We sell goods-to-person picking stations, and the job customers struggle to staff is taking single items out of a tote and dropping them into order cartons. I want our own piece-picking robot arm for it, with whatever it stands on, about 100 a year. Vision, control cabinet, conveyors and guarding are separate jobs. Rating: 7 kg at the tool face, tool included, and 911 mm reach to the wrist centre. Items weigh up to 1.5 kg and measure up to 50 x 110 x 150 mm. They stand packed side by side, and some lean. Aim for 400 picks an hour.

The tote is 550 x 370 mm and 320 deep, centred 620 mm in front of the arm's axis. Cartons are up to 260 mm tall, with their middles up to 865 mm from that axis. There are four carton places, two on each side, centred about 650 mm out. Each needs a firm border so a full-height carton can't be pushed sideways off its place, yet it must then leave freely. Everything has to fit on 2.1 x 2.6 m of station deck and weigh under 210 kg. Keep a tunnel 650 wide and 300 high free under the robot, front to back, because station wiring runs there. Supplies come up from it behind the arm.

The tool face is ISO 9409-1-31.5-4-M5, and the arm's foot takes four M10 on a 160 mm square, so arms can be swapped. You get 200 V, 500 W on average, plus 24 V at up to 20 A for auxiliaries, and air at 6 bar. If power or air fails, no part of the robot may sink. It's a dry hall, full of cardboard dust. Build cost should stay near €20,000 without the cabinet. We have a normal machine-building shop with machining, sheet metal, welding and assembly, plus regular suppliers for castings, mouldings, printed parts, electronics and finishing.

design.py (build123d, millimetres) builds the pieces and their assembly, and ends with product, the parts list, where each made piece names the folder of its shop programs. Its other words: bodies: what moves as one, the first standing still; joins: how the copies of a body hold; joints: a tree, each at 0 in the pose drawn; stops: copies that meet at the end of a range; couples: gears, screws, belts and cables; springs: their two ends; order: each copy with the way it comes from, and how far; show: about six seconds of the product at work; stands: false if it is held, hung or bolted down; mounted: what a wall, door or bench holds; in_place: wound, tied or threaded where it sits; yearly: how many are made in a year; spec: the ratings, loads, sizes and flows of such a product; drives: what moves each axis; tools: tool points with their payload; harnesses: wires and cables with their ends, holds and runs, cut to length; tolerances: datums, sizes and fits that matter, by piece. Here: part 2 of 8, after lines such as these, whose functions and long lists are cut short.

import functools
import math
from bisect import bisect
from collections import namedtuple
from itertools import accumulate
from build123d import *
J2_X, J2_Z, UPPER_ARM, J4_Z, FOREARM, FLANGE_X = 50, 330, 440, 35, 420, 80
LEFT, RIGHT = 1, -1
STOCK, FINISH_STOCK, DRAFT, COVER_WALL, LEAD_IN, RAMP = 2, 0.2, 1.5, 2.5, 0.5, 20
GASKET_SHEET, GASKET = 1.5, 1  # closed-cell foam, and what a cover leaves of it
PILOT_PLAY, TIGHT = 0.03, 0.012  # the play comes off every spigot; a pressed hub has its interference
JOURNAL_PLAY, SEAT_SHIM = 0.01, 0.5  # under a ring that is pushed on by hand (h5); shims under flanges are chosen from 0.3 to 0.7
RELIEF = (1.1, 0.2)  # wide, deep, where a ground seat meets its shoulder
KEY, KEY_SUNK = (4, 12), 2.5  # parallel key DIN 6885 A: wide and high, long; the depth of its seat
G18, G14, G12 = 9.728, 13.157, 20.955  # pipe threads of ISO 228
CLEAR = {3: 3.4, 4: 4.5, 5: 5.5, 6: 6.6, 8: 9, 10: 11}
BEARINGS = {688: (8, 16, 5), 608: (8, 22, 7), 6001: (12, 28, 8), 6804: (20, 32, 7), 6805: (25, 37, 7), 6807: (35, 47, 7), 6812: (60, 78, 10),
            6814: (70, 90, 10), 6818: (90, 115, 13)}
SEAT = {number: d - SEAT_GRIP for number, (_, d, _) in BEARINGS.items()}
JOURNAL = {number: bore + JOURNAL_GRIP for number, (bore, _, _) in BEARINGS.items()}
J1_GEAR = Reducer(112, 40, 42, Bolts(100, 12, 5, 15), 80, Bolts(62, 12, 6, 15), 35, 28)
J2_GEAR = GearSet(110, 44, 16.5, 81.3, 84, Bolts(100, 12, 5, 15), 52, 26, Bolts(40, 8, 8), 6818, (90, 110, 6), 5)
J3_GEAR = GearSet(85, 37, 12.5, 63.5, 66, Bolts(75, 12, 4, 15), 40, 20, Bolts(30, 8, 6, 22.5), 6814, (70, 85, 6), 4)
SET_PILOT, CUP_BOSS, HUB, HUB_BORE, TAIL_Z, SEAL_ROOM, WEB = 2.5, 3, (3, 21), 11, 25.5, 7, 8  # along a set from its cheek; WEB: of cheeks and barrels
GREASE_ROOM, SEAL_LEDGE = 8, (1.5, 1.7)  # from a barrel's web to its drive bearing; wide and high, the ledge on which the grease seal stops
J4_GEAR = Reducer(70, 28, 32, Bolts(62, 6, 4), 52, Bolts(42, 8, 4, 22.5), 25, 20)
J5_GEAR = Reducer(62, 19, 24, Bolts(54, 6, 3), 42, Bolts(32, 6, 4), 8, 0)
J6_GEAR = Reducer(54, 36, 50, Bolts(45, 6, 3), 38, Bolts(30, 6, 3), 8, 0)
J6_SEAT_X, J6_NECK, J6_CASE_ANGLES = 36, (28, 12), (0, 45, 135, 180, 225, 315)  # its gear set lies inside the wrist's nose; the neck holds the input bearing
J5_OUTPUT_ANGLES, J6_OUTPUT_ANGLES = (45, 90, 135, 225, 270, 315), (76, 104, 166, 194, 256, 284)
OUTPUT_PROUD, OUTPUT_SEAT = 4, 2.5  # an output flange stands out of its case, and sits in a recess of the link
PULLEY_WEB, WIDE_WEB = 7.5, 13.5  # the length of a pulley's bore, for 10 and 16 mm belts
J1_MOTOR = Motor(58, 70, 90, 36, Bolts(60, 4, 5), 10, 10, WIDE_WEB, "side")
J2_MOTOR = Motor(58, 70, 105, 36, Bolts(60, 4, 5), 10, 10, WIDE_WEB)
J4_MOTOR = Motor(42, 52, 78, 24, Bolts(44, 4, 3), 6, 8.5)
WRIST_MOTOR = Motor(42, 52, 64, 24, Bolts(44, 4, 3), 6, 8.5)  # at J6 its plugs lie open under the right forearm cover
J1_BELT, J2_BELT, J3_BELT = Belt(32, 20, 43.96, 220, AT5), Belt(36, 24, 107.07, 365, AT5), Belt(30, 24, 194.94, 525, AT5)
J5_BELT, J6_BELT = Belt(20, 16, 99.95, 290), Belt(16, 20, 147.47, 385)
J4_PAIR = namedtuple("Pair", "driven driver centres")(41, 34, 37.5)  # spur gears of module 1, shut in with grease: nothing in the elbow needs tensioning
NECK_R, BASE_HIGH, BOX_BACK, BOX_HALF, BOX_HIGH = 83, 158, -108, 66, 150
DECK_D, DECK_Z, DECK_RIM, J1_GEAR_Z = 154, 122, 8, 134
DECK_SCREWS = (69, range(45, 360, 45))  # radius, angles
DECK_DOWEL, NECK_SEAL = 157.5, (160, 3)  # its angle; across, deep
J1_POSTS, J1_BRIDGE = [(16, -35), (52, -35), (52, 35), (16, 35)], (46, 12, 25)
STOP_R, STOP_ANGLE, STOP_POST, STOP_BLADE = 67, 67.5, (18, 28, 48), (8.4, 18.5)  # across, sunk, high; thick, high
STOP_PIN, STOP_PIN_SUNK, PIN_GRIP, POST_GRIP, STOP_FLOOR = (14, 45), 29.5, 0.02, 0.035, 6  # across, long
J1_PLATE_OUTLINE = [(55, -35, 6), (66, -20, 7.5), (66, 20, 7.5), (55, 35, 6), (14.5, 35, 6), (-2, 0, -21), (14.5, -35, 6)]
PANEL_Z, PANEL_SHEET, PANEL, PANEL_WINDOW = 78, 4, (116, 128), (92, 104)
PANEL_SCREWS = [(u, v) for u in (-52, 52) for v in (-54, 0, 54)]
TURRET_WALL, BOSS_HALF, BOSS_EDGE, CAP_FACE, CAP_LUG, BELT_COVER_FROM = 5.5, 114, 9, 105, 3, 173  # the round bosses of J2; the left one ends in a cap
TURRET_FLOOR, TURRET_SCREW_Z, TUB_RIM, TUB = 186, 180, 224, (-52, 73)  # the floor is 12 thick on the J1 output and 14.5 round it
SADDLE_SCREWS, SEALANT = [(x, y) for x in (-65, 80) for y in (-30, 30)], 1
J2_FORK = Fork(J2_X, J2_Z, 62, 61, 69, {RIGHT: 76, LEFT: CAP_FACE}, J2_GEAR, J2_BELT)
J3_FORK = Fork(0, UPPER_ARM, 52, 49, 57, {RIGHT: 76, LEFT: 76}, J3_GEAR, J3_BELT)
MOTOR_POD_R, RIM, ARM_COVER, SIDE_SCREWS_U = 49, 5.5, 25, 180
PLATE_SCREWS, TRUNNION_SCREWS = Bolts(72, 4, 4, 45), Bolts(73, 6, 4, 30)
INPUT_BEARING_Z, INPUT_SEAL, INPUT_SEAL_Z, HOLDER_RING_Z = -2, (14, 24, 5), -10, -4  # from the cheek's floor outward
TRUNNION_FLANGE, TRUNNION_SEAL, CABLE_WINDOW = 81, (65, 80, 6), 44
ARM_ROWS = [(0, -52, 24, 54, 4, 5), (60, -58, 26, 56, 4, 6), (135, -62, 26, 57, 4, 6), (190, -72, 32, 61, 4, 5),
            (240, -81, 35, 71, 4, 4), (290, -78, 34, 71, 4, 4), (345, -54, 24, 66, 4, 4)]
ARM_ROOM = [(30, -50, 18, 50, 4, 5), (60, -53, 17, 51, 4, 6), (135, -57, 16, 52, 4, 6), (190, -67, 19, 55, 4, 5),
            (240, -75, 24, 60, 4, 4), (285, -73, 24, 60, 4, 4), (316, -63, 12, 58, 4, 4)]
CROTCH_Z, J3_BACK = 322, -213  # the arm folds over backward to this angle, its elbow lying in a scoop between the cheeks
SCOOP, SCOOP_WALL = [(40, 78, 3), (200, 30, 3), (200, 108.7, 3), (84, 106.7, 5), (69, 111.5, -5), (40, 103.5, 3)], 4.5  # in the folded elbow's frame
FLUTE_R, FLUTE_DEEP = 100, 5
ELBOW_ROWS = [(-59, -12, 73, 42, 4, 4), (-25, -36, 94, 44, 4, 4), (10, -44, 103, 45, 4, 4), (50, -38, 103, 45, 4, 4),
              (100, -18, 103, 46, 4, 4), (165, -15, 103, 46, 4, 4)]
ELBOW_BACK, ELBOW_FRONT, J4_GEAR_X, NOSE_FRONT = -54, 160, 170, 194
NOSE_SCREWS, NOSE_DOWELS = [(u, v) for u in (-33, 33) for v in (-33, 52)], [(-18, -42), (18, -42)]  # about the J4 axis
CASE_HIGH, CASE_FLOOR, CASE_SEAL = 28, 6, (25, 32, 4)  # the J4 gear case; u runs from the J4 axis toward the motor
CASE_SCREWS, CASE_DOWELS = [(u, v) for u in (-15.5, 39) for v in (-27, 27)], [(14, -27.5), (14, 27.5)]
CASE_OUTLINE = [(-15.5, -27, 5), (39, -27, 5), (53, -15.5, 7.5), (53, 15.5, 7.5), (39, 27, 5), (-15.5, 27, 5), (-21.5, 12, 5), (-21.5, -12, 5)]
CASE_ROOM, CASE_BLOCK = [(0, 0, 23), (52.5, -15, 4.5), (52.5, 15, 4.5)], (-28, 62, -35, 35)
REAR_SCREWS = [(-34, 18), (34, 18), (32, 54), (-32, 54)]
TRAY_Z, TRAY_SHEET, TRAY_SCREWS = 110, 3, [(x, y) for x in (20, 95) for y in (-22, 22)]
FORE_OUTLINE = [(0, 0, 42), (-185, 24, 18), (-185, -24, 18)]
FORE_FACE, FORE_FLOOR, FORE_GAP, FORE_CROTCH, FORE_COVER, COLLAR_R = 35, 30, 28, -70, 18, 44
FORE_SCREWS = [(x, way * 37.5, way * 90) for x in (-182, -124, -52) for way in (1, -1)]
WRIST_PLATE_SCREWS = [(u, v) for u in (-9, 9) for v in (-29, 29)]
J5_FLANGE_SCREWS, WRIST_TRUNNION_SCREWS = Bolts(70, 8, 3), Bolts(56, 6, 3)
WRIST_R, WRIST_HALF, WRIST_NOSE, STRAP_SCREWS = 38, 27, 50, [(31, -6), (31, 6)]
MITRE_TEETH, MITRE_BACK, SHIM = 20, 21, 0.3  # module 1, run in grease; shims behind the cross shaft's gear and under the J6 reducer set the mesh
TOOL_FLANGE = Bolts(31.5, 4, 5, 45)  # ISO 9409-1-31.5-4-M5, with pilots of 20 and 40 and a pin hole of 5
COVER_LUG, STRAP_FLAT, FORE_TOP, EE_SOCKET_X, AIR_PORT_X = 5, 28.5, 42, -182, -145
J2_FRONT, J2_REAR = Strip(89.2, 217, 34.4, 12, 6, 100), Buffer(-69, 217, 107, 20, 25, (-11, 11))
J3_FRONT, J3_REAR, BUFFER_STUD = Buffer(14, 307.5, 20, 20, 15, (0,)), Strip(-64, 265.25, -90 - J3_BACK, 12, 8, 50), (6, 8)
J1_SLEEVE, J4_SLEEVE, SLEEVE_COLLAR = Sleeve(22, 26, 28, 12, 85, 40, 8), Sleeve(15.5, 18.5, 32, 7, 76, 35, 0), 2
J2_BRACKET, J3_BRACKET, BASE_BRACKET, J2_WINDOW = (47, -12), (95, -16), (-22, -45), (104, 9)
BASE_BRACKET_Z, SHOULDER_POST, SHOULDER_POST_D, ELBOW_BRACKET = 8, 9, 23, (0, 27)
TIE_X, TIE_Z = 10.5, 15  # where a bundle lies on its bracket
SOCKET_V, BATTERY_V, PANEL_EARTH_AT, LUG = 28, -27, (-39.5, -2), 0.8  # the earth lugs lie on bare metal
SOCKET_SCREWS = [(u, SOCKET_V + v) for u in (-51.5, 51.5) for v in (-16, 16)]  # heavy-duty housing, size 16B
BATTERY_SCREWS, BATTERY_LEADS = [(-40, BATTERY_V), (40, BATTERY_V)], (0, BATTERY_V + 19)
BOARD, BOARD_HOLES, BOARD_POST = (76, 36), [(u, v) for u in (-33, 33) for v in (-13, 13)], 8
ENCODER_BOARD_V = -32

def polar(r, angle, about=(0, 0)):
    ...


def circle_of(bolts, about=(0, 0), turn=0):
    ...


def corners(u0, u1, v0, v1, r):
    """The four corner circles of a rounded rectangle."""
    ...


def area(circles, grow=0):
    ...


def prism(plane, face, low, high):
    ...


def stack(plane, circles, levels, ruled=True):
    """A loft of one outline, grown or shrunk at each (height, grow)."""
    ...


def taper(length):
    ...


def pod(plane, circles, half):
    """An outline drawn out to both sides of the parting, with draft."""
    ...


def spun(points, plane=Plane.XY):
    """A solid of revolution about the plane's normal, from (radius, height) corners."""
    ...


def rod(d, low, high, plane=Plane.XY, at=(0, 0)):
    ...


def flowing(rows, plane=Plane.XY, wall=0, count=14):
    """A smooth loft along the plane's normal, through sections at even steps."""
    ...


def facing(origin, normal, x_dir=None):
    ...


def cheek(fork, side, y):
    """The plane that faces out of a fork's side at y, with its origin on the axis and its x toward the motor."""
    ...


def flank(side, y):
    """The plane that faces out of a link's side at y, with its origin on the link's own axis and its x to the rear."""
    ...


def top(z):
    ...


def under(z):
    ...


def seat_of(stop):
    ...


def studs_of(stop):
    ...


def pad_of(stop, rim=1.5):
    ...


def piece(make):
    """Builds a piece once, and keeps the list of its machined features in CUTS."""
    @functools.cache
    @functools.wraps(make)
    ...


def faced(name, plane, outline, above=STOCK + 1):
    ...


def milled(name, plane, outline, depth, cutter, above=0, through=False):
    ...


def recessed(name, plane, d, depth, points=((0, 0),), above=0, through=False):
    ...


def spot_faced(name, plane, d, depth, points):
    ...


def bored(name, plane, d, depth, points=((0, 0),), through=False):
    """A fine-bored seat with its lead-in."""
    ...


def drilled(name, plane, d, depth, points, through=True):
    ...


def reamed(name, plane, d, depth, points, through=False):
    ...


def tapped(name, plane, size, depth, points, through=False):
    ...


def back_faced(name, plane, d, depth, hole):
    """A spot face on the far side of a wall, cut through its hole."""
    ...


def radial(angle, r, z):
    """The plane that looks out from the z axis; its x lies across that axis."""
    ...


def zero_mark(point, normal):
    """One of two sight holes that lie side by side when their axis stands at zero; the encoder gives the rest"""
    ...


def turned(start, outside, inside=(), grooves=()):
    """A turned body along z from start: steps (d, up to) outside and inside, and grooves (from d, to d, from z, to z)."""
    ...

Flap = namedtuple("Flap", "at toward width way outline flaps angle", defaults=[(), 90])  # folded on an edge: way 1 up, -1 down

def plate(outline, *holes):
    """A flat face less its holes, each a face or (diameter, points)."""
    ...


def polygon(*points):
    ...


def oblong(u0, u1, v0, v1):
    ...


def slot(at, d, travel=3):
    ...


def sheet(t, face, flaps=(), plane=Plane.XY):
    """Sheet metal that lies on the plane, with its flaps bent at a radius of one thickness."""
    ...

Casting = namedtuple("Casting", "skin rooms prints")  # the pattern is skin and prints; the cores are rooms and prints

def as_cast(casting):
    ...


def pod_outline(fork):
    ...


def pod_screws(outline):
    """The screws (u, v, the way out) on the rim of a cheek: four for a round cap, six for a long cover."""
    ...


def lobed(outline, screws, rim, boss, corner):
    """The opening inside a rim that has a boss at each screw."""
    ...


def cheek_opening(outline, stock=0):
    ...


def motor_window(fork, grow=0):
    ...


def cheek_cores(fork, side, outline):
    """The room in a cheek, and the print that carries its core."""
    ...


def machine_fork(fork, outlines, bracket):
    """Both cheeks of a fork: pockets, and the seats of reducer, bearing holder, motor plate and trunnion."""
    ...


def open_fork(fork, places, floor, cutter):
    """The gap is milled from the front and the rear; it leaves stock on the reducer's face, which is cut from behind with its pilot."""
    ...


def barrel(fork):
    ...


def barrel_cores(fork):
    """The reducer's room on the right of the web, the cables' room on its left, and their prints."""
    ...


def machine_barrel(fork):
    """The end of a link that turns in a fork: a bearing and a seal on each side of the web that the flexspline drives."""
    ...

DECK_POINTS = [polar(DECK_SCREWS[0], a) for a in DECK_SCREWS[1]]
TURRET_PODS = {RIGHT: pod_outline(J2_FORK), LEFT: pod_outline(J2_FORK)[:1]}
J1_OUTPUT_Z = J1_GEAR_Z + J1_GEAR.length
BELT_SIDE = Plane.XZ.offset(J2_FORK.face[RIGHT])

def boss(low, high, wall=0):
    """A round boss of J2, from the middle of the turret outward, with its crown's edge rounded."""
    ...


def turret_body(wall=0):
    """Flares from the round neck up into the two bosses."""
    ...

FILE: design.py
@functools.cache
def turret_casting():
    fork, half, cap = J2_FORK, J2_FORK.gap - STOCK, CAP_FACE + STOCK
    with BuildPart() as skin:
        add(turret_body())
        add(pod(cheek(fork, LEFT, 0), TURRET_PODS[LEFT], cap))
        add(stack(BELT_SIDE, corners(-110, 140, BELT_COVER_FROM + STOCK, 420, 5), [(STOCK, 0), (40, 1)]), mode=Mode.SUBTRACT)  # the belt cover makes up this side
    with BuildPart() as tub:
        add(turret_body(TURRET_WALL))
        add(prism(Plane.YZ, polygon((0.5 - half, TURRET_FLOOR), (cap, TURRET_FLOOR), (cap, J2_Z - 48), (fork.floor + STOCK, J2_Z - 48),
                                    (fork.floor + STOCK, TUB_RIM - 7), (0.5 - half, TUB_RIM - 7)), -100, 120), mode=Mode.INTERSECT)  # it rises in the left cheek, for the cables
        add(prism(seat_of(J2_REAR), area([(y, 0, 6.5) for y in J2_REAR.across]), -15, 4), mode=Mode.SUBTRACT)
        add(prism(seat_of(J2_REAR), area(corners(-27, 27, -16, 21, 6)), -4.5, 10), mode=Mode.SUBTRACT)
        add(prism(seat_of(J2_FRONT), oblong(-half - 4, half + 4, -20, 20), -TURRET_WALL, 10), mode=Mode.SUBTRACT)
        add([rod(11, TUB_RIM - 14, TUB_RIM, at=p) for p in SADDLE_SCREWS[2:]], mode=Mode.SUBTRACT)
        add(rod(STOP_PIN[0] + 12, TURRET_FLOOR - 1, TUB_RIM - 17, at=polar(-STOP_R, STOP_ANGLE)), mode=Mode.SUBTRACT)  # boss of the stop pin
        add(prism(Plane.XY, area([(TUB[1] - 16, 17 - half, 16), (TUB[1] - 16, half - 17, 16), (TUB[0] + 28, half - 29, 28), (TUB[0] + 28, 29 - half, 28)]), TUB_RIM - 14, TUB_RIM + 12))
        add(prism(cheek(fork, RIGHT, 0), motor_window(fork, 0.5), -42, fork.floor + 6))
        add(rod(CABLE_WINDOW, 40, fork.floor + 6, cheek(fork, LEFT, 0), J2_WINDOW))
    rooms, prints = zip(*(cheek_cores(fork, side, outline) for side, outline in TURRET_PODS.items()))
    rim = TUB_RIM + STOCK + taper(half)
    gap = pod(Plane.XZ, corners(-96, 128, rim, J2_Z + 78, 6), half)
    seats = [prism(seat_of(J2_FRONT), oblong(1 - half, half - 1, -22, 22), 0, 16) & skin.part, prism(seat_of(J2_REAR), area(corners(-22.5, 22.5, -11.5, 17, 4)), 0, 14) & skin.part]
    skirt = spun([(0, 150), (NECK_R - 5, 150), (NECK_R - 5, J1_OUTPUT_Z - 7.5), (NECK_R - 8, J1_OUTPUT_Z - 4.5), (0, J1_OUTPUT_Z - 4.5)])
    return Casting(skin.part, [tub.part, skirt, *rooms, *seats], [gap, pod(Plane.XZ, corners(-92, 92, 128, 157.5, 4), 90), *prints])


@piece
def make_turret():
    fork = J2_FORK
    with BuildPart() as turret:
        add(as_cast(turret_casting))
        faced("skirt", under(BASE_HIGH + 2.5), area([(0, 0, NECK_R + 3)]), 4)
        recessed("underside", under(BASE_HIGH + 2.5), DECK_D, J1_OUTPUT_Z - OUTPUT_SEAT - BASE_HIGH - 2.5)
        bored("output seat", under(J1_OUTPUT_Z - OUTPUT_SEAT), J1_GEAR.output_d, OUTPUT_SEAT)
        bored("sleeve seat", under(J1_OUTPUT_Z), J1_SLEEVE.seat, TURRET_FLOOR + STOCK - J1_OUTPUT_Z, through=True)
        drilled("output screws", under(J1_OUTPUT_Z), CLEAR[6], TURRET_FLOOR + STOCK - J1_OUTPUT_Z, circle_of(J1_GEAR.output))
        recessed("room for the sleeve's collar", under(J1_OUTPUT_Z), J1_SLEEVE.collar, SLEEVE_COLLAR)
        reamed("stop pin", under(J1_OUTPUT_Z - OUTPUT_SEAT), STOP_PIN[0] - PIN_GRIP, STOP_PIN_SUNK, [polar(-STOP_R, -STOP_ANGLE)])
        faced("cap face", cheek(fork, LEFT, CAP_FACE), area(TURRET_PODS[LEFT], 3))
        milled("belt cover face", BELT_SIDE, area(corners(-80, 126, BELT_COVER_FROM, J2_Z + 76, 9)), 0, 16, above=16)
        machine_fork(fork, TURRET_PODS, J2_BRACKET)
        open_fork(fork, (116, 17, -82), TUB_RIM, 18)
        spot_faced("heads of the output screws", top(TURRET_FLOOR + 1), 11, TURRET_FLOOR + 1 - TURRET_SCREW_Z, circle_of(J1_GEAR.output))
        tapped("saddle screws, front", top(TUB_RIM), 4, 9, SADDLE_SCREWS[2:])
        tapped("saddle screws, rear", top(TUB_RIM), 4, 9, SADDLE_SCREWS[:2], through=True)
        tapped("rear buffers", seat_of(J2_REAR), BUFFER_STUD[0], BUFFER_STUD[1] + 1.5, studs_of(J2_REAR))
        zero_mark((0, -NECK_R - 1.5, BASE_HIGH + 6), (0, -1, 0))
        zero_mark((J2_X + fork.radius + 0.7, fork.gap + 4, J2_Z), (1, 0, 0))
    return turret.part


ARM_PODS = {RIGHT: pod_outline(J3_FORK), LEFT: pod_outline(J3_FORK)}
FOLDED = Plane(Pos(0, 0, UPPER_ARM) * Rot(0, J3_BACK, 0) * Plane.XZ.location)
ARM_WINDOW = 60  # its rim takes the clamping screws on the mill
ARM_CLAMPS = [cheek(J3_FORK, LEFT, 0).from_local_coords((*polar(ARM_WINDOW / 2 - 3, a, (J3_BELT.centres, 0)), 0)) for a in (0, 90, 180, 270)]


@functools.cache
def upper_arm_casting():
    fork, half = J3_FORK, J3_FORK.gap - STOCK
    with BuildPart() as skin:
        add(flowing(ARM_ROWS))
        add(barrel(J2_FORK))
        add(pod(Plane.XZ, [(*polar(60, -56), 4), (*polar(50, -52), 6)], J2_FORK.gap - 3))  # the rib across the shoulder
        add(pod(cheek(fork, RIGHT, 0), pod_outline(fork), fork.face[RIGHT] + STOCK))
    with BuildPart() as shank:
        add(flowing(ARM_ROOM))
        add(rod(2 * J2_FORK.radius, -70, 70, flank(LEFT, 0)), mode=Mode.SUBTRACT)
        for side in (LEFT, RIGHT):
            add(prism(cheek(fork, side, 0), area(pod_outline(fork), 4), half, 90), mode=Mode.SUBTRACT)
        add([prism(seat_of(J3_FRONT), pad_of(J3_FRONT, rim), -deep, 14) for rim, deep in ((-3.5, 14), (6, SCOOP_WALL))], mode=Mode.SUBTRACT)
        add(prism(FOLDED, area(SCOOP, SCOOP_WALL), -70, 70), mode=Mode.SUBTRACT)
        add(prism(Plane.XY, area(corners(-40, 10, -4, 37, 10)), 20, 80))  # the cables' way out of the barrel
        add(prism(cheek(fork, RIGHT, 0), motor_window(fork, 0.5), 20, fork.floor + 6))
        add(rod(ARM_WINDOW, 20, fork.floor + 6, cheek(fork, LEFT, 0), (fork.belt.centres, 0)))
    rooms, prints = zip(*(cheek_cores(fork, side, outline) for side, outline in ARM_PODS.items()))
    ends, end_prints = barrel_cores(J2_FORK)
    crotch = CROTCH_Z + STOCK + taper(half)
    gap = pod(Plane.XZ, [(-92, crotch + 6, 6), (8, crotch - 12, -12), (46, crotch - 63, 6), (64, crotch - 63, 5), (64, 500, 5), (-92, 500, 6)], half)
    seat = prism(seat_of(J3_FRONT), area([(0, v, J3_FRONT.d / 2 + 1.5) for v in (0, 20)]), 0, 14)
    with BuildPart() as flute:  # the shallow hollow down the front, formed by a core of its own
        add(Solid.make_loft([Pos(x + FLUTE_R, 0, z) * Wire.make_circle(FLUTE_R) for z, x in ((62, 29), (100, 26 - FLUTE_DEEP + 1), (145, 26.5 - FLUTE_DEEP), (195, 32 - FLUTE_DEEP), (250, 38))]))
        add(pod(Plane.XZ, corners(10, 56, 66, 246, 4), 40), mode=Mode.INTERSECT)
    scoop = prism(FOLDED, area(SCOOP), -fork.gap - LEAD_IN, fork.gap + LEAD_IN) & skin.part
    return Casting(skin.part, [shank.part, *rooms, *ends, seat, scoop], [gap, flute.part, *prints, *end_prints])


@piece
def make_upper_arm():
    fork = J3_FORK
    with BuildPart() as arm:
        add(as_cast(upper_arm_casting))
        machine_barrel(J2_FORK)
        for side, outline in ARM_PODS.items():
            faced("cover face", cheek(fork, side, fork.face[side]), area(outline, 3))
        machine_fork(fork, ARM_PODS, J3_BRACKET)
        open_fork(fork, (56, -11, -89), CROTCH_Z, 16)
        tapped("buffer", seat_of(J3_FRONT), BUFFER_STUD[0], BUFFER_STUD[1] + 1.5, studs_of(J3_FRONT))
        zero_mark((J2_FORK.radius - 1, J2_FORK.gap - 5, 0), (1, 0, 0))
        zero_mark((0, -fork.gap - 4, UPPER_ARM + fork.radius + 0.6), (0, 0, 1))
    return arm.part


ALONG_X = Plane((0, 0, 0), (0, 0, 1), (1, 0, 0))
ELBOW_FACE = facing((ELBOW_FRONT, 0, J4_Z), (1, 0, 0))
ELBOW_REAR = facing((ELBOW_BACK, 0, 0), (-1, 0, 0), (0, -1, 0))
REAR_OUTLINE, REAR_OPENING = [(20, 22, 20), (18, 49, 22), (-18, 49, 22), (-20, 22, 20)], corners(-26, 26, 16, 64, 12)


@functools.cache
def elbow_casting():
    with BuildPart() as skin:
        add(flowing(ELBOW_ROWS, ALONG_X))
        add(barrel(J3_FORK))
        for x in sorted({x for x, _ in TRAY_SCREWS}):  # ribs that carry the tray
            add(pod(Plane.XZ, corners(x - 8, x + 8, 85, TRAY_Z + STOCK, 3), 30))
    with BuildPart() as room:
        add(flowing(ELBOW_ROWS, ALONG_X, 4.5))
        add(prism(ALONG_X, area(corners(-60, 120, -60, 60, 5)), ELBOW_BACK + 9, ELBOW_FRONT - 15), mode=Mode.INTERSECT)
        add(prism(ELBOW_REAR, area(REAR_OPENING), -14, 8))
        mouth = [(25, -22, 14), (20, 43, 19), (-20, 43, 19), (-25, -22, 14)]
        add(prism(ELBOW_FACE, lobed(mouth, NOSE_SCREWS, 0, 6, 5), -18, 8))
        web = J3_GEAR.length - J3_FORK.gap
        add(rod(2 * J3_FORK.radius - 5, -60, web + 10.5, flank(LEFT, 0)), mode=Mode.SUBTRACT)
        add(rod(2 * J3_FORK.radius - 16, J3_FORK.gap - 22.5, 60, flank(LEFT, 0)), mode=Mode.SUBTRACT)
    ends, end_prints = barrel_cores(J3_FORK)
    prints = [pod(Plane.XZ, corners(ELBOW_FRONT + 3, 195, -25, 113, 3), 50), pod(Plane.XZ, corners(-90, ELBOW_BACK - 3, -24, 84, 3), 50)]
    return Casting(skin.part, [room.part, *ends], [*prints, *end_prints])


@piece
def make_elbow():
    with BuildPart() as elbow:
        add(as_cast(elbow_casting))
        machine_barrel(J3_FORK)
        tapped("cable bracket screw", flank(LEFT, J3_GEAR.length - J3_FORK.gap + WEB), 4, WEB, [ELBOW_BRACKET], through=True)
        faced("nose face", ELBOW_FACE, area(corners(-50, 50, -54, 72, 5)), 6)
        tapped("nose screws", ELBOW_FACE, 5, 11, NOSE_SCREWS)
        reamed("nose dowels", ELBOW_FACE, 4 + PILOT_PLAY, 7, NOSE_DOWELS)
        faced("rear face", ELBOW_REAR, area(corners(-46, 46, -20, 82, 5)), 6)
        tapped("rear cover screws", ELBOW_REAR, 4, 8, REAR_SCREWS)
        faced("tray ribs", top(TRAY_Z), area(corners(5, 110, -34, 34, 3)), 4)
        tapped("tray screws", top(TRAY_Z), 5, 9, TRAY_SCREWS)
        zero_mark((0, -43.5, J3_FORK.radius + 5), (0, -1, 0))
    return elbow.part


@functools.cache
def elbow_nose_casting():
    low, high, half = ELBOW_ROWS[-1][1:4]
    rows = [(ELBOW_FRONT - STOCK, low, high, half + 0.5, 4, 4), (ELBOW_FRONT + 12, low + 1, high - 2, half, 3.8, 3.8),
            (NOSE_FRONT + STOCK, J4_Z - COLLAR_R, J4_Z + COLLAR_R, COLLAR_R, 2.01, 2.01)]
    return Casting(flowing(rows, ALONG_X, count=8) - stack(ELBOW_FACE, [(0, 0, J4_GEAR.d / 2 - STOCK)], [(J4_GEAR_X - ELBOW_FRONT + STOCK, -1.5), (40, 0)]), [], [])


@piece
def make_elbow_nose():
    front, wall, back = ELBOW_FACE.offset(NOSE_FRONT - ELBOW_FRONT), ELBOW_FACE.offset(J4_GEAR_X - ELBOW_FRONT), facing(ELBOW_FACE.origin, (-1, 0, 0), (0, -1, 0))
    with BuildPart() as nose:
        add(as_cast(elbow_nose_casting))
        faced("joint face", back, area(corners(-50, 50, -54, 72, 5)))
        recessed("heads of the reducer screws", back, 8, 4.2, circle_of(J4_GEAR.case))
        drilled("reducer screws", back, CLEAR[4], 10 + STOCK, circle_of(J4_GEAR.case))
        drilled("nose screws", back, CLEAR[5], 10, NOSE_SCREWS)
        reamed("dowels", back, 4, 6, NOSE_DOWELS)
        tapped("gear case screws, lower", back, 4, 10, [(v, u) for u, v in CASE_SCREWS[:2]], through=True)
        tapped("gear case screws, upper", back, 4, 8.5, [(v, u) for u, v in CASE_SCREWS[2:]])
        reamed("gear case dowels", back, 4, 6, [(v, u) for u, v in CASE_DOWELS])
        faced("front", front, area([(0, 3, COLLAR_R + 6)]))
        bored("reducer seat", front, J4_GEAR.d, NOSE_FRONT - J4_GEAR_X)
        recessed("shaft passage", wall, 33, 10, through=True)
        bored("bearing seat", wall, SEAT[6805], BEARINGS[6805][2])
        zero_mark((NOSE_FRONT - 4, -COLLAR_R - 0.6, J4_Z), (0, -1, 0))
        for u, v in NOSE_SCREWS:
            milled("screw pocket", front, area([(u, v, 5), (u * 1.4, v + math.copysign(13, v), 5)]), NOSE_FRONT - ELBOW_FRONT - 7, 8)
    return nose.part


FORE_PLAN = [(-x, z, r) for x, z, r in FORE_OUTLINE[::-1]]  # on a flank, whose x points to the rear
FORE_PLAN_SCREWS = [(-x, z, a) for x, z, a in FORE_SCREWS]
J4_OUTPUT_X = J4_GEAR_X + J4_GEAR.length - FOREARM
FORE_BAY = corners(75.5, 198, -37, 37, 8)


@functools.cache
def forearm_casting():
    rear = J4_OUTPUT_X - OUTPUT_SEAT - STOCK
    with BuildPart() as skin:
        add(spun([(0, rear - 3), (COLLAR_R, rear - 3), (COLLAR_R, -207), (COLLAR_R - 9, -180), (0, -180)], ALONG_X))
        add(pod(Plane.XZ, corners(rear, -170, -50, 50, 2), COLLAR_R + 1), mode=Mode.INTERSECT)
        add(pod(Plane.XZ, FORE_OUTLINE, FORE_FACE + STOCK))
    with BuildPart() as room:
        add(prism(Plane.XZ, area([(-81, -21, 5), (-81, 21, 5), (-96, 31, 6), (-186, 27, 10), (-186, -27, 10), (-96, -31, 6)]), -23, 23))
        add(spun([(0, J4_OUTPUT_X + 9), (26, J4_OUTPUT_X + 9), (30, J4_OUTPUT_X + 5), (35, J4_OUTPUT_X + 5), (35, -209), (27, -202), (26, -190), (0, -190)], ALONG_X))
        add(prism(Plane.XZ, area(corners(-195, -77, -23, 23, 4)), -45, 45))  # the motors pass through both side walls
        add(rod(47, -84, FORE_CROTCH + 10, ALONG_X))  # way in for the driver to the J4 screws
    half = FORE_GAP - STOCK
    crotch = FORE_CROTCH + STOCK + taper(half)
    gap = pod(Plane.XZ, [(52, -52, 5), (52, 52, 5), (-92, 54, 3), (crotch - 6, 24, -6), (crotch - 6, -24, -6), (-92, -54, 3)], half)
    prints = [stack(flank(side, 0), corners(72, 198, -27, 27, 8), [(FORE_FACE + STOCK, 0), (FORE_FACE + 20, -1.5)]) for side in (LEFT, RIGHT)]
    return Casting(skin.part, [room.part], [gap, *prints])


@piece
def make_forearm():
    rear = facing((J4_OUTPUT_X - OUTPUT_SEAT, 0, 0), (-1, 0, 0))
    with BuildPart() as forearm:
        add(as_cast(forearm_casting))
        for side, belt in ((RIGHT, J5_BELT), (LEFT, J6_BELT)):
            milled("cover face", flank(side, FORE_FACE), area(corners(-54, 204, -54, 54, 9)), 0, 16, above=10)
            milled("motor bay", flank(side, FORE_FACE), lobed(FORE_BAY, [s for s in FORE_PLAN_SCREWS if s[0] > 75], 0, 4.5, 3.2), FORE_FACE - FORE_FLOOR, 6)
            tapped("cover screws", flank(side, FORE_FACE), 3, 7, [s[:2] for s in FORE_PLAN_SCREWS])
            tapped("motor plate screws", flank(side, FORE_FLOOR), 4, 7, [(belt.centres + u, v) for u, v in WRIST_PLATE_SCREWS], through=True)
            drilled("fork cover screw", flank(side, FORE_FACE), 3.2, FORE_FACE - FORE_GAP + STOCK, [(-FORE_CROTCH - 7, 0)])
        drive, idle, wall = flank(RIGHT, FORE_FACE), flank(LEFT, FORE_FACE), FORE_FACE - FORE_GAP
        bored("reducer seat", drive, J5_GEAR.d, wall, through=True)
        tapped("input flange screws", drive, 3, wall, circle_of(J5_FLANGE_SCREWS), through=True)
        bored("trunnion seat", idle, 48, wall, through=True)
        tapped("trunnion screws", idle, 3, wall, circle_of(WRIST_TRUNNION_SCREWS), through=True)
        for plane in (top(45), under(-45)):
            milled("fork", plane, area(corners(FORE_CROTCH, 62, -FORE_GAP, FORE_GAP, 6.5)), 45, 12)
        recessed("faces for socket and air port", top(FORE_TOP + 2), 16, 2, [(EE_SOCKET_X, 0), (AIR_PORT_X, 0)])
        tapped("socket and air port", top(FORE_TOP), G18, 5, [(EE_SOCKET_X, 0), (AIR_PORT_X, 0)], through=True)
        faced("collar", rear, area([(0, 0, COLLAR_R + 2)]), 4)
        bored("output seat", rear, J4_GEAR.output_d, OUTPUT_SEAT)
        bored("sleeve seat", rear.offset(-OUTPUT_SEAT), J4_SLEEVE.seat, 7 + STOCK, through=True)
        drilled("output screws", rear.offset(-OUTPUT_SEAT), CLEAR[4], 7 + STOCK, circle_of(J4_GEAR.output))
        recessed("room for the sleeve's collar", rear.offset(-OUTPUT_SEAT), J4_SLEEVE.collar, SLEEVE_COLLAR)
        back_faced("face under the output screws", rear.offset(-OUTPUT_SEAT), 52, 7, J4_SLEEVE.seat)
        zero_mark((J4_OUTPUT_X + 1, -COLLAR_R, 0), (0, -1, 0))
        zero_mark((0, (FORE_GAP + FORE_FACE) / 2, -FORE_TOP), (0, 0, -1))
    return forearm.part


@functools.cache
def wrist_body_casting():
    with BuildPart() as skin:
        add(spun([(0, -WRIST_HALF - STOCK), (WRIST_R - 4, -WRIST_HALF - STOCK), (WRIST_R - 1, 3 - WRIST_HALF), (WRIST_R, 0), (WRIST_R - 1, WRIST_HALF - 3), (WRIST_R - 4, WRIST_HALF + STOCK), (0, WRIST_HALF + STOCK)], flank(LEFT, 0)))
        add(rod(2 * WRIST_HALF + 1.6, 0, 60, ALONG_X) & pod(Plane.XZ, corners(-5, WRIST_NOSE + STOCK, -35, 35, 2), WRIST_HALF + STOCK))
        add(pod(Plane.XZ, corners(15, WRIST_NOSE + 1.5, -STRAP_FLAT - 1.5, -10, 2), 12))  # pad for the swivel's strap
        for side, r, y in ((RIGHT, 30, 20.5), (LEFT, 19, 1)):
            add(stack(flank(side, 0), [(0, 0, r)], [(y, -2), (WRIST_HALF + 3, 0)]), mode=Mode.SUBTRACT)
    return Casting(skin.part, [], [])


WRIST_FACE = facing((WRIST_NOSE, 0, 0), (1, 0, 0), (0, 0, -1))
J5_OUTPUT_Y = FORE_FACE - J5_GEAR.length
J5_OUTPUT_POINTS = [polar(J5_GEAR.output.circle / 2, a) for a in J5_OUTPUT_ANGLES]
J6_OUTPUT_POINTS = [polar(J6_GEAR.output.circle / 2, a) for a in J6_OUTPUT_ANGLES]
J6_CASE_POINTS = [polar(J6_GEAR.case.circle / 2, a) for a in J6_CASE_ANGLES]


@piece
def make_wrist_body():
    sunk = WRIST_NOSE - J6_SEAT_X + SEAT_SHIM
    with BuildPart() as wrist:
        add(as_cast(wrist_body_casting))
        for side in (RIGHT, LEFT):
            faced("side", flank(side, WRIST_HALF), area(corners(-56, 40, -40, 40, 5)))
        recessed("reducer room", flank(RIGHT, WRIST_HALF), J5_GEAR.d + 2, WRIST_HALF - J5_OUTPUT_Y - OUTPUT_SEAT)
        bored("output seat", flank(RIGHT, J5_OUTPUT_Y + OUTPUT_SEAT), J5_GEAR.output_d, OUTPUT_SEAT)
        drilled("output screws", flank(RIGHT, J5_OUTPUT_Y), CLEAR[4], 5, J5_OUTPUT_POINTS)
        recessed("gear room", flank(LEFT, WRIST_HALF), 43, WRIST_HALF + J5_OUTPUT_Y - 4)
        bored("bearing seat", flank(LEFT, WRIST_HALF), SEAT[6807], BEARINGS[6807][2])
        faced("nose", WRIST_FACE, area([(0, 0, WRIST_HALF + 8)]), 4)
        bored("reducer seat", WRIST_FACE, J6_GEAR.pilot, sunk)
        recessed("room for the reducer's neck", WRIST_FACE.offset(-sunk), J6_NECK[0] + 1, J6_NECK[1])
        recessed("way in for the mitre gear", WRIST_FACE.offset(-sunk - J6_NECK[1]), MITRE_TEETH + 3, 7, through=True)
        tapped("grease port", under(-WRIST_R), 6, WRIST_R - 20, [(0, 0)], through=True)
        zero_mark((0, WRIST_HALF - 5, 1 - WRIST_R), (0, 0, -1))
        tapped("reducer screws", WRIST_FACE.offset(-sunk), 3, 6.5, J6_CASE_POINTS)
        milled("flat for the swivel's strap", under(-STRAP_FLAT), area(corners(25.5, 62, -20, 20, 4.5)), 0, 8, above=4)
        tapped("strap screws", under(-STRAP_FLAT), 4, 7, STRAP_SCREWS)
    return wrist.part


# ======================================================================== covers: laser sintered, with cut gaskets
def dome(outline, high, edge, wall=0):
    rise = ((0, 0), (0.3, 0.03), (0.56, 0.13), (0.78, 0.34), (0.93, 0.64), (1, 1))
    return stack(Plane.XY, outline, [((high - wall) * h, -wall - (edge - wall / 2) * e) for h, e in rise], ruled=False)


def cover(outline, screws, high, edge, size, lug=COVER_LUG):
    """A crowned cover; each screw sits in a scallop of its edge."""
    with BuildPart() as room:
        add(dome(outline, high, edge, COVER_WALL))
        add([prism(Plane.XY, area([(u, v, size + 2), (*polar(8, a, (u, v)), size + 2)]), -1, high) for u, v, a in screws], mode=Mode.SUBTRACT)
    with BuildPart() as shell:
        add(dome(outline, high, edge))
        add(room.part, mode=Mode.SUBTRACT)
        add([prism(Plane.XY, area([(u, v, size), (*polar(8, a, (u, v)), size)]), lug, high + 1) for u, v, a in screws], mode=Mode.SUBTRACT)
        add([rod(CLEAR[size], -1, high, at=s[:2]) for s in screws], mode=Mode.SUBTRACT)
    return shell.part


def gasket(outline, opening, screws, size):
    with BuildPart() as flat:
        sheet(GASKET_SHEET, plate(area(outline), opening, (CLEAR[size], screws)))
    return flat.part


def cheek_gasket(outline):
    return gasket(outline, cheek_opening(outline), pod_screws(outline), 4)


def turret_side(wall, start):
    """The turret's right side, outward from a plane, less a wall."""
    with BuildPart() as side:
        add(turret_body(wall))
        add(cheek(J2_FORK, RIGHT, 0) * boss(0, BOSS_HALF, wall))
        add(prism(BELT_SIDE, oblong(-110, 140, BELT_COVER_FROM + GASKET + wall, 420), start, 60), mode=Mode.INTERSECT)
    return side.part


@piece
def make_j2_belt_cover():
    """Lies flush in the turret's skin; its rim presses the gasket."""
    outline, plane = TURRET_PODS[RIGHT], cheek(J2_FORK, RIGHT, J2_FORK.face[RIGHT] + GASKET)
    screws = pod_screws(outline)
    with BuildPart() as room:
        add(turret_side(COVER_WALL, 0))
        add(prism(plane, lobed(outline, screws, RIM - 2, RIM + 1, 2), -1, 60), mode=Mode.INTERSECT)
    with BuildPart() as shell:
        add(turret_side(0, GASKET))
        add(room.part, mode=Mode.SUBTRACT)
        add([rod(8, COVER_LUG, 60, plane, s[:2]) for s in screws], mode=Mode.SUBTRACT)
        add([rod(CLEAR[4], -1, COVER_LUG, plane, s[:2]) for s in screws], mode=Mode.SUBTRACT)
    return shell.part


@piece
def make_j2_cable_cover():
    """The round cap of the left boss."""
    return cover(TURRET_PODS[LEFT], pod_screws(TURRET_PODS[LEFT]), BOSS_HALF - CAP_FACE - GASKET, BOSS_EDGE, 4, CAP_LUG)


@piece
def make_upper_arm_cover():
    return cover(ARM_PODS[LEFT], pod_screws(ARM_PODS[LEFT]), ARM_COVER, 17, 4)


@piece
def make_forearm_cover():
    return cover(FORE_PLAN, FORE_PLAN_SCREWS, FORE_COVER, 11, 3)


@piece
def make_elbow_cover():
    return cover(REAR_OUTLINE, [(u, v, 0 if u > 0 else 180) for u, v in REAR_SCREWS], 14, 10, 4)


@piece
def make_j2_belt_gasket():
    return cheek_gasket(TURRET_PODS[RIGHT])


@piece
def make_j2_cable_gasket():
    return cheek_gasket(TURRET_PODS[LEFT])


@piece
def make_upper_arm_gasket():
    return cheek_gasket(ARM_PODS[LEFT])


@piece
def make_forearm_gasket():
    return gasket(FORE_PLAN, lobed(FORE_PLAN, FORE_PLAN_SCREWS, 3, 4.5, 2), FORE_PLAN_SCREWS, 3)


@piece
def make_elbow_gasket():
    return gasket(REAR_OUTLINE, area(REAR_OPENING), REAR_SCREWS, 4)


SADDLE_ROOF = [(TUB[0] - 1, TUB_RIM - 9, 4), (74, TUB_RIM - 9, 4), (71, TUB_RIM - 1, 7), (46.5, 255, 8), (28, 255, 8), (TUB[0] + 5, 231, 8)]


def saddle_room(inset):
    return prism(Plane.YZ, area(corners(FINISH_STOCK - J2_FORK.gap, J2_FORK.gap, TUB_RIM, 300, 10), -inset), -100, 100)


def saddle_shell():
    return prism(Plane.XZ, plate(area(SADDLE_ROOF), area(SADDLE_ROOF, -COVER_WALL)), -70, 70)


def saddle_seal():
    """The bead under the cover's edge, across both rims and along both cheeks"""
    return united(saddle_shell() & saddle_room(0), [saddle_room(SEALANT)])

@piece
def make_saddle_cover():
    """Roofs the turret's tub between the cheeks; its slopes let the arm swing onto the buffers at both ends of J2."""
    with BuildPart() as saddle:
        add([prism(Plane.XY, area(corners(*sorted((0.7 * x, x + math.copysign(4, x))), y - 6.5, y + 6.5, 3)), TUB_RIM, TUB_RIM + 3) for x, y in SADDLE_SCREWS])
        add(prism(Plane.XZ, area(SADDLE_ROOF), -70, 70), mode=Mode.SUBTRACT)
        add(saddle_shell() & saddle_room(SEALANT))
        add([rod(8, TUB_RIM + 3, 260, at=p) for p in SADDLE_SCREWS], mode=Mode.SUBTRACT)
        add([rod(CLEAR[4], 220, 230, at=p) for p in SADDLE_SCREWS], mode=Mode.SUBTRACT)
    return saddle.part


def fork_room(inset):
    return prism(Plane.XY, area(corners(FORE_CROTCH, 0, -FORE_GAP, FORE_GAP, 6.5), -inset), -40, 40)


def fork_cap(inset):
    with BuildPart() as cap:
        add(prism(Plane.XZ, area([(FORE_CROTCH - 4, -28, 3), (-62, -10, 6), (-62, 10, 6), (FORE_CROTCH - 4, 28, 3)]), -FORE_GAP - 1, FORE_GAP + 1))
        add(fork_room(inset), mode=Mode.INTERSECT)
        add(prism(Plane.XZ, area([(FORE_CROTCH - 4, -26, 1), (-62, -10, 3.5), (-62, 10, 3.5), (FORE_CROTCH - 4, 26, 1)]), -18, 18), mode=Mode.SUBTRACT)
        add(rod(2.3, -30, 30, Plane.XZ, (FORE_CROTCH + 7, 0)), mode=Mode.SUBTRACT)
    return cap.part


def fork_seal():
    """The film between the fork cover and the forearm"""
    return united(fork_cap(0), [fork_room(SEALANT / 2), rod(3.2, -30, 30, Plane.XZ, (FORE_CROTCH + 7, 0))])


@piece
def make_fork_cover():
    """Closes the forearm behind the wrist."""
    return fork_cap(SEALANT / 2)


# ======================================================================== made pieces of the joints
@piece
def make_j1_deck():
    high = J1_GEAR_Z - DECK_Z
    with BuildPart() as deck:
        turned(0, [(DECK_D - 0.2, DECK_RIM), (119, high + 3)], [(43, high - 7), (SEAT[6807], high), (J1_GEAR.d, high + 3)])
        recessed("heads of the reducer screws", under(0), 10, 5.5, circle_of(J1_GEAR.case))
        drilled("reducer screws", under(5.5), CLEAR[5], high - 5.5, circle_of(J1_GEAR.case))
        drilled("deck screws", under(0), CLEAR[6], DECK_RIM, DECK_POINTS)
        reamed("dowel", under(0), 6 + PILOT_PLAY, DECK_RIM, [polar(DECK_SCREWS[0], -DECK_DOWEL)], through=True)
        tapped("motor bridges, inner", under(0), 4, high, [p for p in J1_POSTS if p[0] < 30], through=True)
        tapped("motor bridges, outer", under(0), 4, DECK_RIM, [p for p in J1_POSTS if p[0] > 30], through=True)
        milled("notch for the stop", under(0), area([(*polar(r, -STOP_ANGLE), STOP_POST[0] / 2 + 0.1) for r in (STOP_R, NECK_R)]), DECK_RIM + 0.5, 12)
    return deck.part


@piece
def make_j1_stop():
    """The turret's pin meets its blade at 170.4 degrees each way, and overlaps it by 14. The post bears the drive's peak torque (3 kN) without a set.
    In a crash it bends at 13 kN and takes up 300 J, against 178 J at J1's limit of 250 degrees a second,
    with full reach and load and the motor still pushing; it is then driven out and replaced."""
    (d, sunk, high), (thick, blade) = STOP_POST, STOP_BLADE
    with BuildPart() as stop:
        turned(-sunk, [(d + POST_GRIP, high)])
        milled("flat that the deck clocks it by", radial(180, d / 2 - 2, 0), area(corners(-d, d, DECK_RIM, high + 9, 4.2)), 0, 8, above=2)
        for angle in (0, 180):
            for way in (1, -1):
                milled("blade", radial(angle, 0, 0), area(corners(*sorted((way * thick / 2, way * d)), high - blade, high + 9, 4.2)), 0, 8, above=d / 2 + 0.1)
    return stop.part


def motor_plate(t, outline, motor, turn, slots, at=(0, 0)):
    """The slots let the motor slide to tension its belt."""
    with BuildPart() as flat:
        sheet(t, plate(area(outline), (motor.pilot + 0.4, [at]), (CLEAR[motor.bolts.size], circle_of(motor.bolts, at, turn)), *(slot(p, CLEAR[4], 2) for p in slots)))
    return flat.part


@piece
def make_j1_motor_bridge():
    """Stands between the motor plate and the deck, and carries the motor's heat into it."""
    long, wide, high = J1_BRIDGE
    with BuildPart() as bar:
        Box(*J1_BRIDGE, align=(Align.CENTER, Align.CENTER, Align.MIN))
        for plane in (under(0), top(high)):
            faced("seat", plane, oblong(-long, long, -wide, wide))
        drilled("screws", top(high), CLEAR[4], high, [(way * math.dist(*J1_POSTS[:2]) / 2, 0) for way in (-1, 1)])
    return bar.part


@piece
def make_j1_motor_plate():
    return motor_plate(4, J1_PLATE_OUTLINE, J1_MOTOR, 45, J1_POSTS, (J1_BELT.centres, 0))


@piece
def make_shoulder_motor_plate():
    return motor_plate(4, [(*polar(*((29, a) if a % 90 == 0 else (35.5, a))), 7) for a in range(0, 360, 45)], J2_MOTOR, 0, circle_of(PLATE_SCREWS))


@piece
def make_j4_gear_case():
    """Carries the J4 motor and its heat, and holds the gears' grease; it lies on the nose with flange sealant."""
    motor = (J4_PAIR.centres, 0)
    with BuildPart() as case:
        add(prism(Plane.XY, oblong(*CASE_BLOCK), 0, CASE_HIGH))
        faced("joint face", top(CASE_HIGH), oblong(-40, 75, -45, 45))
        for v in ((-50, 12), (-12, 50)):
            milled("outside", top(CASE_HIGH), (area(corners(-44, 78, *v, 8)) - area(CASE_OUTLINE)).face(), CASE_HIGH + 0.5, 12)
        milled("gear room", top(CASE_HIGH), area(CASE_ROOM), CASE_HIGH - CASE_FLOOR, 8)
        recessed("shaft passage", top(CASE_FLOOR), CASE_SEAL[0] + 4, CASE_FLOOR + 0.5)
        bored("motor pilot", top(CASE_FLOOR), J4_MOTOR.pilot + PILOT_PLAY, CASE_FLOOR + 0.5, [motor])
        spot_faced("heads of the motor screws", top(CASE_FLOOR), 6.5, CASE_FLOOR - 4, circle_of(J4_MOTOR.bolts, motor, 45))
        drilled("motor screws", top(CASE_FLOOR), CLEAR[3], CASE_FLOOR, circle_of(J4_MOTOR.bolts, motor, 45))
        drilled("screws", top(CASE_HIGH), CLEAR[4], CASE_HIGH, CASE_SCREWS)
        reamed("dowels", top(CASE_HIGH), 4 + PILOT_PLAY, 7, CASE_DOWELS)
        faced("motor face", under(0), oblong(-40, 75, -45, 45), 7)
        bored("seal seat", under(0), CASE_SEAL[1], CASE_SEAL[2] + LEAD_IN)
    return case.part


@piece
def make_wrist_motor_plate():
    return motor_plate(3, [(11, -29, 5), (16, -16, 5), (16, 16, 5), (11, 29, 5), (-11, 29, 5), (-16, 16, 5), (-16, -16, 5), (-11, -29, 5)], WRIST_MOTOR, 45, WRIST_PLATE_SCREWS)


def bearing_holder(fork):
    """Centres the circular spline in its cheek, and carries the input shaft's outer bearing and seal; the wave generator comes out with it."""
    gear, circlip_z = fork.gear, INPUT_BEARING_Z + BEARINGS[6001][2]
    with BuildPart() as holder:
        turned(0.2 - WEB - SET_PILOT, [(gear.pilot - PILOT_PLAY, 0), (gear.d, gear.flange), (38, circlip_z + 3)],
               [(INPUT_SEAL[1], INPUT_SEAL_Z + INPUT_SEAL[2]), (22, INPUT_BEARING_Z), (SEAT[6001], circlip_z + 3)],
               [(gear.pilot, gear.pilot - 2.4, HOLDER_RING_Z - 1, HOLDER_RING_Z + 1), (27.9, 29.4, circlip_z, circlip_z + 1.3)])
        drilled("reducer screws", top(gear.flange), CLEAR[gear.case.size], gear.flange, circle_of(gear.case))
        recessed("room for the cheek's bosses", top(gear.flange), 2 * RIM + 3, gear.flange, [polar(fork.radius - RIM, a) for a in range(0, 360, 90)], through=True)
    return holder.part


@piece
def make_j2_bearing_holder():
    return bearing_holder(J2_FORK)


@piece
def make_j3_bearing_holder():
    return bearing_holder(J3_FORK)


def drive_bearing_z(gear):
    return gear.length - GREASE_ROOM - BEARINGS[gear.bearing][2]


def bearing_carrier(gear):
    """The reducer screws draw it and the circular spline onto the cheek, with flange sealant; its neck stands round the flexspline,
    and carries the joint's right-hand bearing and the lip of the grease seal."""
    neck, shoulder = BEARINGS[gear.bearing][0], drive_bearing_z(gear)
    with BuildPart() as carrier:
        turned(gear.wide - 3, [(gear.d + 4, shoulder - 1), (neck + 5, shoulder), (neck - JOURNAL_PLAY, gear.length - 0.7)], [(gear.d, gear.wide), (neck - 4.5, gear.length - 0.7)])
        tapped("reducer screws", top(shoulder), gear.case.size, shoulder - gear.wide, circle_of(gear.case), through=True)
    return carrier.part


@piece
def make_j2_bearing_carrier():
    return bearing_carrier(J2_GEAR)


@piece
def make_j3_bearing_carrier():
    return bearing_carrier(J3_GEAR)


def clamp_ring(gear, proud):
    """Takes the output screws inside the flexspline and centres it on the web; its bore holds the input shaft's tail bearing.
    The pilot ends short of the screws' washers. The screws are of class 12.9, tightened to 37 N m (M8) and 15.3 N m (M6)."""
    face, pilot, end = gear.length - CUP_BOSS, gear.length + WEB - LEAD_IN, gear.length + WEB + proud
    start = TAIL_Z - LEAD_IN
    back = max(start, face - 10)
    with BuildPart() as clamp:
        turned(start, [(24, back)] * (back > start) + [(gear.boss - 0.5, face), (gear.bore - PILOT_PLAY, pilot)] + [(SHOULDER_POST_D, end)] * (proud > 0))
        bored("tail bearing seat", under(start), BEARINGS[688][1] + JOURNAL_PLAY, BEARINGS[688][2] + 1.5)
        tapped("output screws", under(back), gear.output.size, face - back, circle_of(gear.output), through=True)
        if proud:
            tapped("cable bracket screw", top(end), 4, 6, [(0, 0)])
    return clamp.part


@piece
def make_j2_clamp_ring():
    return clamp_ring(J2_GEAR, SHOULDER_POST)


@piece
def make_j3_clamp_ring():
    return clamp_ring(J3_GEAR, 0)


def flat_on(plane, d, length):
    milled("drive flat", plane, area(corners(d * 0.4, d * 0.4 + 10, -12, 12, 3.5)), length, 6)


KEY_SEATS = [radial(0, d / 2 - KEY_SUNK, z) for d, z in ((HUB_BORE, -WEB - sum(HUB) / 2), (BEARINGS[6001][0], J2_MOTOR.shoulder + WIDE_WEB / 2 - 0.5))]
KEY_OUTLINE = [(0, way * (KEY[1] - KEY[0]) / 2, KEY[0] / 2) for way in (1, -1)]


@piece
def make_input_shaft():
    """Runs in a bearing on each side of the wave generator, which so feels none of the belt's pull; both hubs are pressed on over keys.
    The collar is the seal's track: it is induction hardened, then plunge ground in one holding with the seats."""
    end, tail, hub, collar = J2_MOTOR.shoulder + WIDE_WEB - 0.2, -WEB - TAIL_Z, -WEB - HUB[1], -WEB - HUB[0]
    wide, deep = RELIEF
    reliefs = [(d, d - 2 * deep, z, z + wide) for d, z in ((JOURNAL[688], tail - wide), (HUB_BORE + TIGHT, collar - wide), (JOURNAL[6001], INPUT_BEARING_Z))]
    with BuildPart() as shaft:
        turned(tail - BEARINGS[688][2], [(JOURNAL[688], tail), (10, tail + 1), (HUB_BORE + TIGHT, collar), (INPUT_SEAL[0], INPUT_BEARING_Z), (JOURNAL[6001], end)],
               grooves=[(HUB_BORE + TIGHT, HUB_BORE - 0.5, hub - 1.1, hub), *reliefs])
        for seat in KEY_SEATS:
            milled("keyway", seat.offset(KEY_SUNK), area(KEY_OUTLINE), KEY_SUNK, 3, above=0.1)
        tapped("pulley screw", top(end), 4, 9, [(0, 0)])
    return shaft.part


@piece
def make_trunnion():
    """Its shoulder sets the joint's two bearings against each other; the shim under its flange is chosen for a light preload."""
    with BuildPart() as trunnion:
        turned(-26, [(BEARINGS[6812][0] - JOURNAL_PLAY, -16), (TRUNNION_SEAL[0] - PILOT_PLAY, SEAT_SHIM), (TRUNNION_FLANGE, SEAT_SHIM + 4)], [(51, SEAT_SHIM + 4)])
        drilled("screws", under(SEAT_SHIM), CLEAR[4], 4, circle_of(TRUNNION_SCREWS))
    return trunnion.part


@piece
def make_trunnion_shim():
    return cut_from_sheet(SEAT_SHIM, plate(area([(0, 0, TRUNNION_FLANGE / 2)]), (TRUNNION_SEAL[0] + 0.4, [(0, 0)]), (CLEAR[4], circle_of(TRUNNION_SCREWS))))


@piece
def make_j6_shim():
    notches = [area([(*p, CLEAR[3] / 2), (2 * p[0], 2 * p[1], CLEAR[3] / 2)]) for p in J6_CASE_POINTS]
    return cut_from_sheet(SEAT_SHIM, plate(area([(0, 0, J6_GEAR.pilot / 2 - 0.2)]), (J6_NECK[0] + 2, [(0, 0)]), *notches))


@piece
def make_j5_input_flange():
    with BuildPart() as flange:
        turned(-3.5, [(J5_GEAR.pilot - PILOT_PLAY, 0), (76.5, 3)], [(SEAT[688], 1.5), (13, 3)])
        drilled("screws", under(0), CLEAR[3], 3, circle_of(J5_GEAR.case) + circle_of(J5_FLANGE_SCREWS))
    return flange.part


@piece
def make_wrist_trunnion():
    bore = SEAT[688]
    with BuildPart() as trunnion:
        turned(-15, [(BEARINGS[6807][0] - PILOT_PLAY, -7.8), (38, -6.8), (48 - PILOT_PLAY, 0), (63, 3)], [(bore, -7.5), (13.5, -2), (bore, 3)])
        drilled("screws", under(0), CLEAR[3], 3, circle_of(WRIST_TRUNNION_SCREWS))
    return trunnion.part


@piece
def make_cross_shaft():
    shoulder = FORE_FLOOR + WRIST_MOTOR.shoulder
    end = shoulder + PULLEY_WEB - 0.2
    with BuildPart() as shaft:
        turned(10, [(6, MITRE_BACK), (10, FORE_FACE - 12.5), (JOURNAL[688], shoulder), (6 - PILOT_PLAY, end)])
        flat_on(top(end), 6, PULLEY_WEB - 0.2)
        flat_on(under(10), 6, MITRE_BACK - 10)
        tapped("pulley screw", top(end), 3, 7, [(0, 0)])
    return shaft.part


@piece
def make_tool_flange():
    back = J6_SEAT_X + J6_GEAR.length - FLANGE_X
    with BuildPart() as flange:
        turned(back - OUTPUT_SEAT, [(43, -6), (40 - PILOT_PLAY, 0)], [(J6_GEAR.output_d, back), (20, 0)])
        recessed("screw heads", top(0), 6, 3.5, J6_OUTPUT_POINTS)
        drilled("screws", top(-3.5), CLEAR[3], -back - 3.5, J6_OUTPUT_POINTS)
        tapped("tool screws", top(0), 5, -back, circle_of(TOOL_FLANGE), through=True)
        reamed("pin hole", top(0), 5, -back, [(TOOL_FLANGE.circle / 2, 0)], through=True)
    return flange.part


def cable_sleeve(sleeve):
    """Its collar is shut in between the link and the reducer's output."""
    with BuildPart() as tube:
        turned(-sleeve.length, [(sleeve.d, -sleeve.wall), (sleeve.collar - 0.3, SLEEVE_COLLAR - sleeve.wall), (sleeve.seat + 0.08, sleeve.grip + 3)], [(sleeve.bore, sleeve.grip + 3)])
    return tube.part


@piece
def make_j1_cable_sleeve():
    return cable_sleeve(J1_SLEEVE)


@piece
def make_j4_cable_sleeve():
    return cable_sleeve(J4_SLEEVE)


@piece
def make_cable_bracket():
    with BuildPart() as bracket:
        sheet(1.5, plate(oblong(-6, TIE_X - 3, -6, 6), (CLEAR[4], [(0, 0)])), [Flap((TIE_X - 3, 0), 0, 12, 1, plate(oblong(-6, 6, 0, 16), slot((0, 6.5), 2.5)))])
    return bracket.part


PANEL_OUTLINE = corners(-PANEL[0] / 2, PANEL[0] / 2, -PANEL[1] / 2, PANEL[1] / 2, 6)
ENCODER_POSTS = [(u, ENCODER_BOARD_V + v) for u, v in BOARD_HOLES]


@piece
def make_connector_plate():
    with BuildPart() as panel:
        sheet(PANEL_SHEET, plate(area(PANEL_OUTLINE), (CLEAR[4], PANEL_SCREWS), area(corners(-43, 43, SOCKET_V - 17.5, SOCKET_V + 17.5, 2)), (7, [BATTERY_LEADS])))
        tapped("socket, battery box and earth screw", top(PANEL_SHEET), 4, PANEL_SHEET, [*SOCKET_SCREWS, *BATTERY_SCREWS, PANEL_EARTH_AT], through=True)
        tapped("board posts", top(PANEL_SHEET), 3, PANEL_SHEET, ENCODER_POSTS, through=True)
    return panel.part


@piece
def make_connector_gasket():
    return gasket(PANEL_OUTLINE, area(corners(-PANEL_WINDOW[0] / 2, PANEL_WINDOW[0] / 2, -PANEL_WINDOW[1] / 2, PANEL_WINDOW[1] / 2, 8)), PANEL_SCREWS, 4)


def bare_board():
    with BuildPart() as board:
        with BuildSketch():
            Rectangle(*BOARD)
            with Locations(BOARD_HOLES):
                Circle(1.6, mode=Mode.SUBTRACT)
        extrude(amount=1.6)
    return board.part


@piece
def make_encoder_board():
    return bare_board()


@piece
def make_valve_board():
    return bare_board()
